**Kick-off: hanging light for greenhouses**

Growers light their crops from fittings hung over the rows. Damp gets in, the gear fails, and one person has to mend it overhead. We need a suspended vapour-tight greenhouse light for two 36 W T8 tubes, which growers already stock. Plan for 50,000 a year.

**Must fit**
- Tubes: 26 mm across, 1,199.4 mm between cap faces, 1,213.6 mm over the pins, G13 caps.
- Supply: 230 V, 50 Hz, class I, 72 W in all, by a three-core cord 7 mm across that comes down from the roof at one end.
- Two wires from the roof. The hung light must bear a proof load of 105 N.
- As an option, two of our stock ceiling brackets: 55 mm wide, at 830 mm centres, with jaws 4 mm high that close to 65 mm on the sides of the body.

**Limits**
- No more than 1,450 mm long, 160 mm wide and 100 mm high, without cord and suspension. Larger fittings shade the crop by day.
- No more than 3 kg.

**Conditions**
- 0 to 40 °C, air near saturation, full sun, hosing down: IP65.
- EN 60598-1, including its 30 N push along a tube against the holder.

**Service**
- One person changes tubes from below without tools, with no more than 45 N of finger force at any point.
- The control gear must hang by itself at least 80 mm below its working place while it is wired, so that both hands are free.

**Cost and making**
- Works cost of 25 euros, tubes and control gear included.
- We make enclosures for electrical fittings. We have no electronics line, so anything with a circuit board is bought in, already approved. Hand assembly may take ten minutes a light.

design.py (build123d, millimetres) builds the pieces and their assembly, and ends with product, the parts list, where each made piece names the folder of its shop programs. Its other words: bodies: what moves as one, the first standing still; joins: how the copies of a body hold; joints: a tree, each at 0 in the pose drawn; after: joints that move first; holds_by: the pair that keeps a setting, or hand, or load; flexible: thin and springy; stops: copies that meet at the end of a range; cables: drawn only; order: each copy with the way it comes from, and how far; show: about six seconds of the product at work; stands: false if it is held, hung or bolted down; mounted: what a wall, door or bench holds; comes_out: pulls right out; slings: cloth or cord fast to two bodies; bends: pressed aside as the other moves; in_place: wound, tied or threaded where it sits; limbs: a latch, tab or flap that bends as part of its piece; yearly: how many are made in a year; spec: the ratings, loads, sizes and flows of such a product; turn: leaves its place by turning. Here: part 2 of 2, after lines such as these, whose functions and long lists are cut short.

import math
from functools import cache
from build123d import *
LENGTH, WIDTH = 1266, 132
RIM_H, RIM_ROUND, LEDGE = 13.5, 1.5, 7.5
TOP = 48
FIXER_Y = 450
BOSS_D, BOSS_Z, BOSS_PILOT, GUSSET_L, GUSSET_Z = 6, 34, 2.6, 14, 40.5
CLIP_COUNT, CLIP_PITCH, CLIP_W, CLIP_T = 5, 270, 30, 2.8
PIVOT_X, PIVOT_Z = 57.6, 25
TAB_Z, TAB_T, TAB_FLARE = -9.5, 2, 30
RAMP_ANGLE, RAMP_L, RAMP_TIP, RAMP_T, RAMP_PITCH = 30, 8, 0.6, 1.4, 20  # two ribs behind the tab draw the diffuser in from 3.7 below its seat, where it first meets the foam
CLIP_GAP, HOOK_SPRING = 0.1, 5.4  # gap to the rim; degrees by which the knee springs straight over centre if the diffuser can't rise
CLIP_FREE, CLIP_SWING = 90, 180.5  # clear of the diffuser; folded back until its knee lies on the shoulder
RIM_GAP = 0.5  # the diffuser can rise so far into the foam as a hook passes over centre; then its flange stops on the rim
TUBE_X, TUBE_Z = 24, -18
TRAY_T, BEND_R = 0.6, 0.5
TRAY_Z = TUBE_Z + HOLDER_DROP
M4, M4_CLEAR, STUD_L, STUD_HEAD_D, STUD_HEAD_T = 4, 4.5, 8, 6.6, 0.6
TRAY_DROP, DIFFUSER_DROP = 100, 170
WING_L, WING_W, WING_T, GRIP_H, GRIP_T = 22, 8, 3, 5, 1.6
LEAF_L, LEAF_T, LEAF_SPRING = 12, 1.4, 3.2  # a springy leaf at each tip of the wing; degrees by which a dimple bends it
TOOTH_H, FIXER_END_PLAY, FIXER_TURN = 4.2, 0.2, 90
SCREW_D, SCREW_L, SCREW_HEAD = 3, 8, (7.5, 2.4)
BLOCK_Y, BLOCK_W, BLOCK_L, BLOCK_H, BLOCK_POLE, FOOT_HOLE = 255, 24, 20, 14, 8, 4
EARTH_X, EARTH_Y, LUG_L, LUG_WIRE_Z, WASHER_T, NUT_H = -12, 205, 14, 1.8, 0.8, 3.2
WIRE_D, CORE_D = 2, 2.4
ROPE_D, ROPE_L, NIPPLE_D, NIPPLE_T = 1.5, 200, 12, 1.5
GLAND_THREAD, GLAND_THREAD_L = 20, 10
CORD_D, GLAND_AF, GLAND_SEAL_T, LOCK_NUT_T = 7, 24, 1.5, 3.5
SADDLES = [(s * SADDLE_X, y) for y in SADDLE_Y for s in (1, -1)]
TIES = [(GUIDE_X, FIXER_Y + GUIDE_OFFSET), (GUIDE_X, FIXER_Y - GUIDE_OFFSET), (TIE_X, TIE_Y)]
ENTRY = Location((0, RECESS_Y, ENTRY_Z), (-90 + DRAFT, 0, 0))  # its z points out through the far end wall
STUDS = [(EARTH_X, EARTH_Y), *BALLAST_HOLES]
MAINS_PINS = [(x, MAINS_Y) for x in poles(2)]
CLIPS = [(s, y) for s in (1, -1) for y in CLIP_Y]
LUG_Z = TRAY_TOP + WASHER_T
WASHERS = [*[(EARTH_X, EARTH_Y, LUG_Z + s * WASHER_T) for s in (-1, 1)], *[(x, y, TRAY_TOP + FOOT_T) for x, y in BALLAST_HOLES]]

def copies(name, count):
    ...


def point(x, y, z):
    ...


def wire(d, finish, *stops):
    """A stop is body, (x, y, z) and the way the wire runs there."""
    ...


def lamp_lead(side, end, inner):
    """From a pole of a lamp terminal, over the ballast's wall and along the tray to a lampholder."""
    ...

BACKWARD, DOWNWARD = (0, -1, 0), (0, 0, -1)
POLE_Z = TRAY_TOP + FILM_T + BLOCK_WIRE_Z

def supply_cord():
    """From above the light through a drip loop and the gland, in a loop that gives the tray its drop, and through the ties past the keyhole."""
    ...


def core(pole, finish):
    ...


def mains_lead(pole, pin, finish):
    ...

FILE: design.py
def earth_lead():
    z = LUG_Z + LUG_WIRE_Z
    stops = [((-BLOCK_POLE, BLOCK_Y - 4, POLE_Z), BACKWARD), ((-BLOCK_POLE, BLOCK_Y - 12, POLE_Z), BACKWARD), ((EARTH_X, EARTH_Y + LUG_L + 2, z), BACKWARD), ((EARTH_X, EARTH_Y + LUG_L - 6, z), BACKWARD)]
    return wire(WIRE_D, "#9bc53d plastic", *[("tray", *stop) for stop in stops])


GREY = "#8f918a plastic"
CLIP_JOINTS = [f"clip {i + 1}" for i in range(len(CLIPS))]
HOOKS = [f"hook {i + 1}" for i in range(len(CLIPS))]
UNCLIPPED = {name: CLIP_FREE for name in CLIP_JOINTS}
OPENED = {**UNCLIPPED, "diffuser": DIFFUSER_DROP}
FIXERS = ((1, 1), (2, -1))  # number, end
LEAVES = {(i, s): f"leaf {i}{letter}" for i, _ in FIXERS for s, letter in ((1, "a"), (-1, "b"))}
UNLOCKED = {f"fixer {i}": FIXER_TURN for i, _ in FIXERS}
BALLAST = ["Ballast-1", "Mains terminal-1", *copies("Lamp terminal", 2)]
# Approved to EN 61347-2-3 and EN 55015; it preheats the cathodes, strikes down to -25 C, and shuts down on a failed or rectifying tube
BALLAST_UNIT = "electronic ballast 2 x 36 W T8, 230 V, warm start, end-of-life shut-down, mains filter, closed case 360 x 30 x 28"
FLANGE_SCREW = {"bought": "flange-head thread-forming screw 3x8 for plastics", "material": "stainless steel 304", "finish": "stainless steel", "grams": 1,
                "threads": [{"male": True, "d": SCREW_D, "pitch": -1.3, "from": [0, 0, 0], "to": [0, 0, -SCREW_L]}]}
ABOVE, BELOW = [0, 0, 1], [0, 0, -1]
OUTWARD = list(Plane(ENTRY).z_dir)

product = {
    "name": "Suspended vapour-tight greenhouse light, 2 x 36 W T8",
    "yearly": 50000,
    "pieces": {
        # All polycarbonate is a UV-stabilised grade
        "Housing": {"folder": "housing", "material": "PC V0", "finish": GREY},
        "Diffuser": {"folder": "diffuser", "material": "PC", "finish": "clear"},
        "Clip": {"folder": "clip", "material": "PC", "finish": GREY},
        "Gear tray": {"folder": "gear_tray", "material": "galvanised steel DX51D", "finish": "white paint"},
        "Tray fixer": {"folder": "tray_fixer", "material": "PA6", "finish": "white plastic"},
        "Tray strap": {"folder": "tray_strap", "material": "PA6", "finish": "white plastic", "flexible": True},
        "Diffuser strap": {"folder": "diffuser_strap", "material": "PA6", "finish": "white plastic", "flexible": True},
        "Insulating sheet": {"folder": "insulating_sheet", "material": "PET", "finish": "#e8e6da plastic"},
        "Gasket": {"bought": "two-part polyurethane sealing foam, 40 Shore 00, 20 to 30 kPa at 25 % squeeze, dosed in place", "material": "foam", "finish": "#d8d4c4 foam", "grams": 22},
        "Ballast": {"bought": BALLAST_UNIT, "material": "galvanised steel DX51D", "finish": "white paint", "grams": 260},
        "Mains terminal": {"bought": BALLAST_UNIT, "material": "PA6 V0", "finish": "orange plastic", "grams": 1.5},
        "Lamp terminal": {"bought": BALLAST_UNIT, "material": "PA6 V0", "finish": "grey plastic", "grams": 3},
        "Lamp tube": {"bought": "fluorescent lamp T8 36 W 840, G13, 1200 mm", "material": "glass", "finish": "white", "grams": 175},
        "Lampholder": {"bought": "lampholder G13, turn type with spring contacts, push-through, 500 V 2 A", "material": "PC V0", "finish": "#d6cb8e plastic", "grams": 8},
        "Terminal block": {"bought": "push-in terminal block, 3 poles, snap feet, 450 V 16 A", "material": "PA6 V0", "finish": "#e4e2d8 plastic", "grams": 8},
        "Wire clip": {"bought": "push-mount wire clip, nylon, for a 4 mm hole", "material": "PA6", "finish": "white plastic", "grams": 0.3},
        "Cord tie": {"bought": "push-mount cable tie 3.6 mm, nylon, for a 4 mm hole", "material": "PA6", "finish": "white plastic", "grams": 0.3},
        "Cable gland": {"bought": "cable gland M20x1.5 with shielded membrane vent, IP68 and IP69K, for 6 to 12 mm cord", "material": "PA6", "finish": "#b4b6b0 plastic", "grams": 10,
                        "threads": [{"male": True, "d": GLAND_THREAD, "pitch": 1.5, "from": [0, 0, 0], "to": [0, 0, -GLAND_THREAD_L]}]},
        "Gland washer": {"bought": "sealing washer M20, EPDM", "material": "rubber EPDM", "finish": "black rubber", "grams": 0.3},
        "Gland lock nut": {"bought": "gland lock nut M20x1.5, nickel-plated brass", "material": "brass C360", "finish": "chrome", "grams": 5,
                           "threads": [{"male": False, "d": GLAND_THREAD, "pitch": 1.5, "from": [0, 0, 0], "to": [0, 0, LOCK_NUT_T]}]},
        "Sealing bush": {"bought": "flanged sealing grommet, EPDM, for a 6 mm hole", "material": "rubber EPDM", "finish": "grey rubber", "grams": 0.4},
        "Suspension wire": {"bought": "nylon-coated steel wire rope 1.5 mm with swaged nipple", "material": "stainless steel 304", "finish": "stainless steel", "grams": 4},
        "Fixer screw": FLANGE_SCREW,
        "Strap screw": FLANGE_SCREW,
        "Upper strap screw": FLANGE_SCREW,
        "Lower strap screw": FLANGE_SCREW,
        "Clinch stud": {"bought": "self-clinching stud M4x8 for thin sheet, ribbed neck", "material": "cold-heading steel C10C", "finish": "zinc steel", "grams": 1,
                        "threads": [{"male": True, "d": M4, "pitch": 0.7, "from": [0, 0, TRAY_T], "to": [0, 0, STUD_L]}]},
        "Ballast nut": {"bought": "ISO4032 M4"},
        "Earth nut": {"bought": "ISO4032 M4"},
        "Toothed washer": {"bought": "toothed lock washer DIN 6798 A 4.3", "material": "spring steel", "finish": "zinc steel", "grams": 0.2},
        "Earth lug": {"bought": "crimp ring lug M4, 1 mm2", "material": "copper", "finish": "tin", "grams": 0.6},
    },
    "bodies": {
        "frame": ["Housing-1"],
        **{name: [f"Clip-{i + 1}"] for i, name in enumerate(CLIP_JOINTS)},
        "diffuser": ["Diffuser-1", *copies("Lower strap screw", 2)],
        **{f"fixer {i}": [f"Tray fixer-{i}"] for i in (1, 2)},
        "tray": ["Gear tray-1", *copies("Lampholder", 4), *copies("Wire clip", len(SADDLES)), *copies("Cord tie", len(TIES)), "Insulating sheet-1", "Terminal block-1", *copies("Clinch stud", len(STUDS)), *copies("Toothed washer", len(WASHERS)),
                 "Earth nut-1", "Earth lug-1", *BALLAST, *copies("Ballast nut", 2)],
        **{f"tube {i}": [f"Lamp tube-{i}"] for i in (1, 2)},
    },
    "joins": [
        ["Gasket-1", "Housing-1", "glue"],  # the foam bonds to the groove as it cures
        *[[copy, "Housing-1", "snap"] for copy in copies("Clip", len(CLIPS))],
        *[[f"Sealing bush-{i}", other, "press"] for i in (1, 2) for other in ("Housing-1", f"Suspension wire-{i}")],
        *[[copy, "Gear tray-1", "snap"] for copy in (*copies("Lampholder", 4), *copies("Wire clip", len(SADDLES)), *copies("Cord tie", len(TIES)), "Terminal block-1")],
        *[[copy, "Gear tray-1", "press"] for copy in copies("Clinch stud", len(STUDS))],  # clinched: the sheet flows into the stud's neck
    ],
    "joints": [
        *[{"name": name, "type": "hinge", "on": "frame", "moves": name, "at": point(s * PIVOT_X, y, PIVOT_Z), "axis": [0, -s, 0], "range": [0, CLIP_SWING],
           "after": {HOOKS[i]: HOOK_SPRING}, "holds_by": "hand"}
          for i, (name, (s, y)) in enumerate(zip(CLIP_JOINTS, CLIPS))],
        # Let down, the diffuser hangs on its straps, and comes out once they are unscrewed
        {"name": "diffuser", "type": "slide", "on": "frame", "moves": "diffuser", "at": point(0, 0, 0), "axis": BELOW, "range": [-RIM_GAP, DIFFUSER_DROP], "comes_out": True, "after": UNCLIPPED, "holds_by": [HOOKS[0], "Diffuser-1"]},
        *[{"name": f"fixer {i}", "type": "hinge", "on": "frame", "moves": f"fixer {i}", "at": point(0, end * FIXER_Y, BOSS_Z + 1), "axis": BELOW, "range": [0, FIXER_TURN],
           "after": {LEAVES[i, s]: LEAF_SPRING for s in (1, -1)}, "holds_by": [LEAVES[i, 1], "Gear tray-1"]} for i, end in FIXERS],
        # The fixers' wings carry the tray. Let down, it sways and tilts on its straps, and comes out once their tees are twisted free
        {"name": "tray", "type": "slide", "on": "frame", "moves": "tray", "at": point(0, 0, TRAY_Z), "axis": BELOW, "range": [0, TRAY_DROP], "comes_out": True, "after": {**OPENED, **UNLOCKED}},
        # The holders' contacts catch the pins at 0; at 90 the tube slides out downward, as in the order
        *[{"name": f"tube {i}", "type": "hinge", "on": "tray", "moves": f"tube {i}", "at": point(s * TUBE_X, 0, TUBE_Z), "axis": [0, 1, 0]} for i, s in ((1, 1), (2, -1))],
    ],
    "stops": [
        {"joint": "diffuser", "at": -RIM_GAP, "between": ["Diffuser-1", "Housing-1"]},
        *[{"joint": name, "at": CLIP_SWING, "between": [f"Clip-{i + 1}", "Housing-1"]} for i, name in enumerate(CLIP_JOINTS)],
        *[{"joint": f"fixer {i}", "at": angle, "between": [f"Tray fixer-{i}", "Housing-1"]} for i, _ in FIXERS for angle in (0, FIXER_TURN)],
    ],
    "limbs": [
        *[{"name": name, "of": f"Clip-{i + 1}", "box": [[-RAMP_L, -CLIP_W, TAB_Z - CLIP_T - PIVOT_Z], [CLIP_W, CLIP_W, RIM_H - PIVOT_Z]],
           "at": point(s * (WIDTH / 2 + CLIP_GAP + CLIP_T / 2), y, RIM_H), "axis": [0, -s, 0], "range": [0, HOOK_SPRING]} for i, (name, (s, y)) in enumerate(zip(HOOKS, CLIPS))],
        *[{"name": LEAVES[i, s], "of": f"Tray fixer-{i}", "box": [[x, y, z] for x, y, z in zip(sorted((s * WING_L / 2, s * WING_L * 1.5)), (-WING_W, WING_W), (-WING_T, 1))],
           "at": point(0, end * FIXER_Y + s * WING_L / 2, TRAY_Z - LEAF_T / 2), "axis": [-s, 0, 0], "range": [0, LEAF_SPRING]} for i, end in FIXERS for s in (1, -1)],
    ],
    "bends": [["Gasket-1", "Diffuser-1"]],
    "slings": [*[[copy, "frame", "tray"] for copy in copies("Tray strap", 2)], *[[copy, "frame", "diffuser"] for copy in copies("Diffuser strap", 2)]],
    # Supply: 230 V 50 Hz, 0.33 A, class I, switched and fused by the building, with a 30 mA residual-current device; cord 3 x 1 mm2 to the terminal block.
    # Earth: block to the tray's stud, and from the tray to the ballast's case by its two studs and toothed washers, on bare metal.
    # Live and neutral: block to the ballast's mains terminal; the ballast has its own fuse.
    # Each tube: 0.32 A and 32 W at high frequency, by four leads of 0.5 mm2. The hot pairs are the short ones, to the end away from the mains.
    "cables": [
        supply_cord(), core(1, "brown plastic"), core(0, "blue plastic"), core(-1, "#9bc53d plastic"),
        mains_lead(1, MAINS_PINS[1], "brown plastic"), mains_lead(0, MAINS_PINS[0], "blue plastic"), earth_lead(),
        *[lamp_lead(side, end, inner) for side in (1, -1) for end in (1, -1) for inner in (0, 1)],
    ],
    "order": [
        {"put": ["Housing-1"]},
        {"put": ["Gasket-1"], "in_place": "poured"},
        {"put": ["Gland washer-1"], "from": OUTWARD, "travel": 30},
        {"put": ["Gland lock nut-1"], "path": [[-15 * v for v in OUTWARD], [0, 0, -50]]},
        {"put": ["Cable gland-1"], "from": OUTWARD, "travel": 40},
        {"put": copies("Sealing bush", 2), "from": BELOW, "travel": 55},
        {"put": copies("Suspension wire", 2), "from": BELOW, "travel": ROPE_L + 50},
        {"put": copies("Tray strap", 2), "from": BELOW, "travel": 50},
        {"put": copies("Strap screw", 2), "from": BELOW, "travel": 55},
        {"group": "tray", "steps": [
            {"put": ["Gear tray-1"]},
            {"put": copies("Clinch stud", len(STUDS)), "from": BELOW, "travel": 15},
            {"put": copies("Lampholder", 4), "from": BELOW, "travel": 20},
            {"put": [*copies("Wire clip", len(SADDLES)), *copies("Cord tie", len(TIES))], "from": ABOVE, "travel": 15},
            {"put": ["Insulating sheet-1"], "from": ABOVE, "travel": 15},
            {"put": ["Terminal block-1"], "from": ABOVE, "travel": 15},
            *[{"put": [copy], "from": ABOVE, "travel": 20} for copy in ("Toothed washer-1", "Earth lug-1", "Toothed washer-2", "Earth nut-1")],
            {"put": BALLAST, "from": ABOVE, "travel": 20},
            {"put": ["Toothed washer-3", "Toothed washer-4"], "from": ABOVE, "travel": 30},
            {"put": copies("Ballast nut", 2), "from": ABOVE, "travel": 30}]},
        {"put": ["@tray"], "from": BELOW, "travel": 50},  # the tees are twisted in and the cord is wired on the way
        {"put": copies("Tray fixer", 2), "from": BELOW, "travel": 50},
        {"put": copies("Fixer screw", 2), "from": BELOW, "travel": 55},
        {"put": copies("Diffuser strap", 2), "from": BELOW, "travel": 50},
        {"put": copies("Upper strap screw", 2), "from": BELOW, "travel": 55},
        *[{"put": [f"Lamp tube-{i}"], "turn": {"at": point(s * TUBE_X, 0, TUBE_Z), "axis": [0, 1, 0], "angle": 90}, "from": BELOW, "travel": 40} for i, s in ((1, 1), (2, -1))],
        {"group": "diffuser", "steps": [
            {"put": ["Diffuser-1"]},
            {"put": copies("Lower strap screw", 2), "from": ABOVE, "travel": 20}]},  # through the free ends of the straps
        {"put": ["@diffuser"], "from": BELOW, "travel": 50},
        *[{"put": [f"Clip-{i + 1}"], "turn": {"at": point(s * PIVOT_X, y, PIVOT_Z), "axis": [0, -s, 0], "angle": 45}, "from": ABOVE, "travel": 50} for i, (s, y) in enumerate(CLIPS)],
    ],
    "show": [
        {"light": True, "seconds": 1},
        {"light": False, "seconds": 0.2},
        {"move": {name: HOOK_SPRING for name in HOOKS}, "seconds": 0.2},
        {"move": {name: CLIP_SWING for name in CLIP_JOINTS}, "seconds": 0.6},
        {"move": {"diffuser": DIFFUSER_DROP}, "seconds": 0.8},
        {"move": {name: LEAF_SPRING for name in LEAVES.values()}, "seconds": 0.1},
        {"move": {**UNLOCKED, "tube 1": 90, "tube 2": 90}, "seconds": 0.4},
        {"move": {"tray": TRAY_DROP}, "seconds": 0.7},
        {"move": {"tray": 0}, "seconds": 0.7},
        {"move": {"fixer 1": 0, "fixer 2": 0, "tube 1": 0, "tube 2": 0}, "seconds": 0.4},
        {"move": {name: 0 for name in LEAVES.values()}, "seconds": 0.1},
        {"move": {"diffuser": 0}, "seconds": 0.7},
        {"move": {name: 0 for name in CLIP_JOINTS}, "seconds": 0.4},
        {"move": {name: 0 for name in HOOKS}, "seconds": 0.2},
        {"light": True, "seconds": 1},
    ],
    "stands": False,
    "mounted": copies("Suspension wire", 2),
    "spec": {"size": [None, WIDTH, None], "grams": 2300, "volts": 230, "watts": 72, "ip": 65,
             "loads": [{"on": "Housing-1", "newtons": 105, "way": BELOW, "at": point(0, 0, TOP)}]},
}
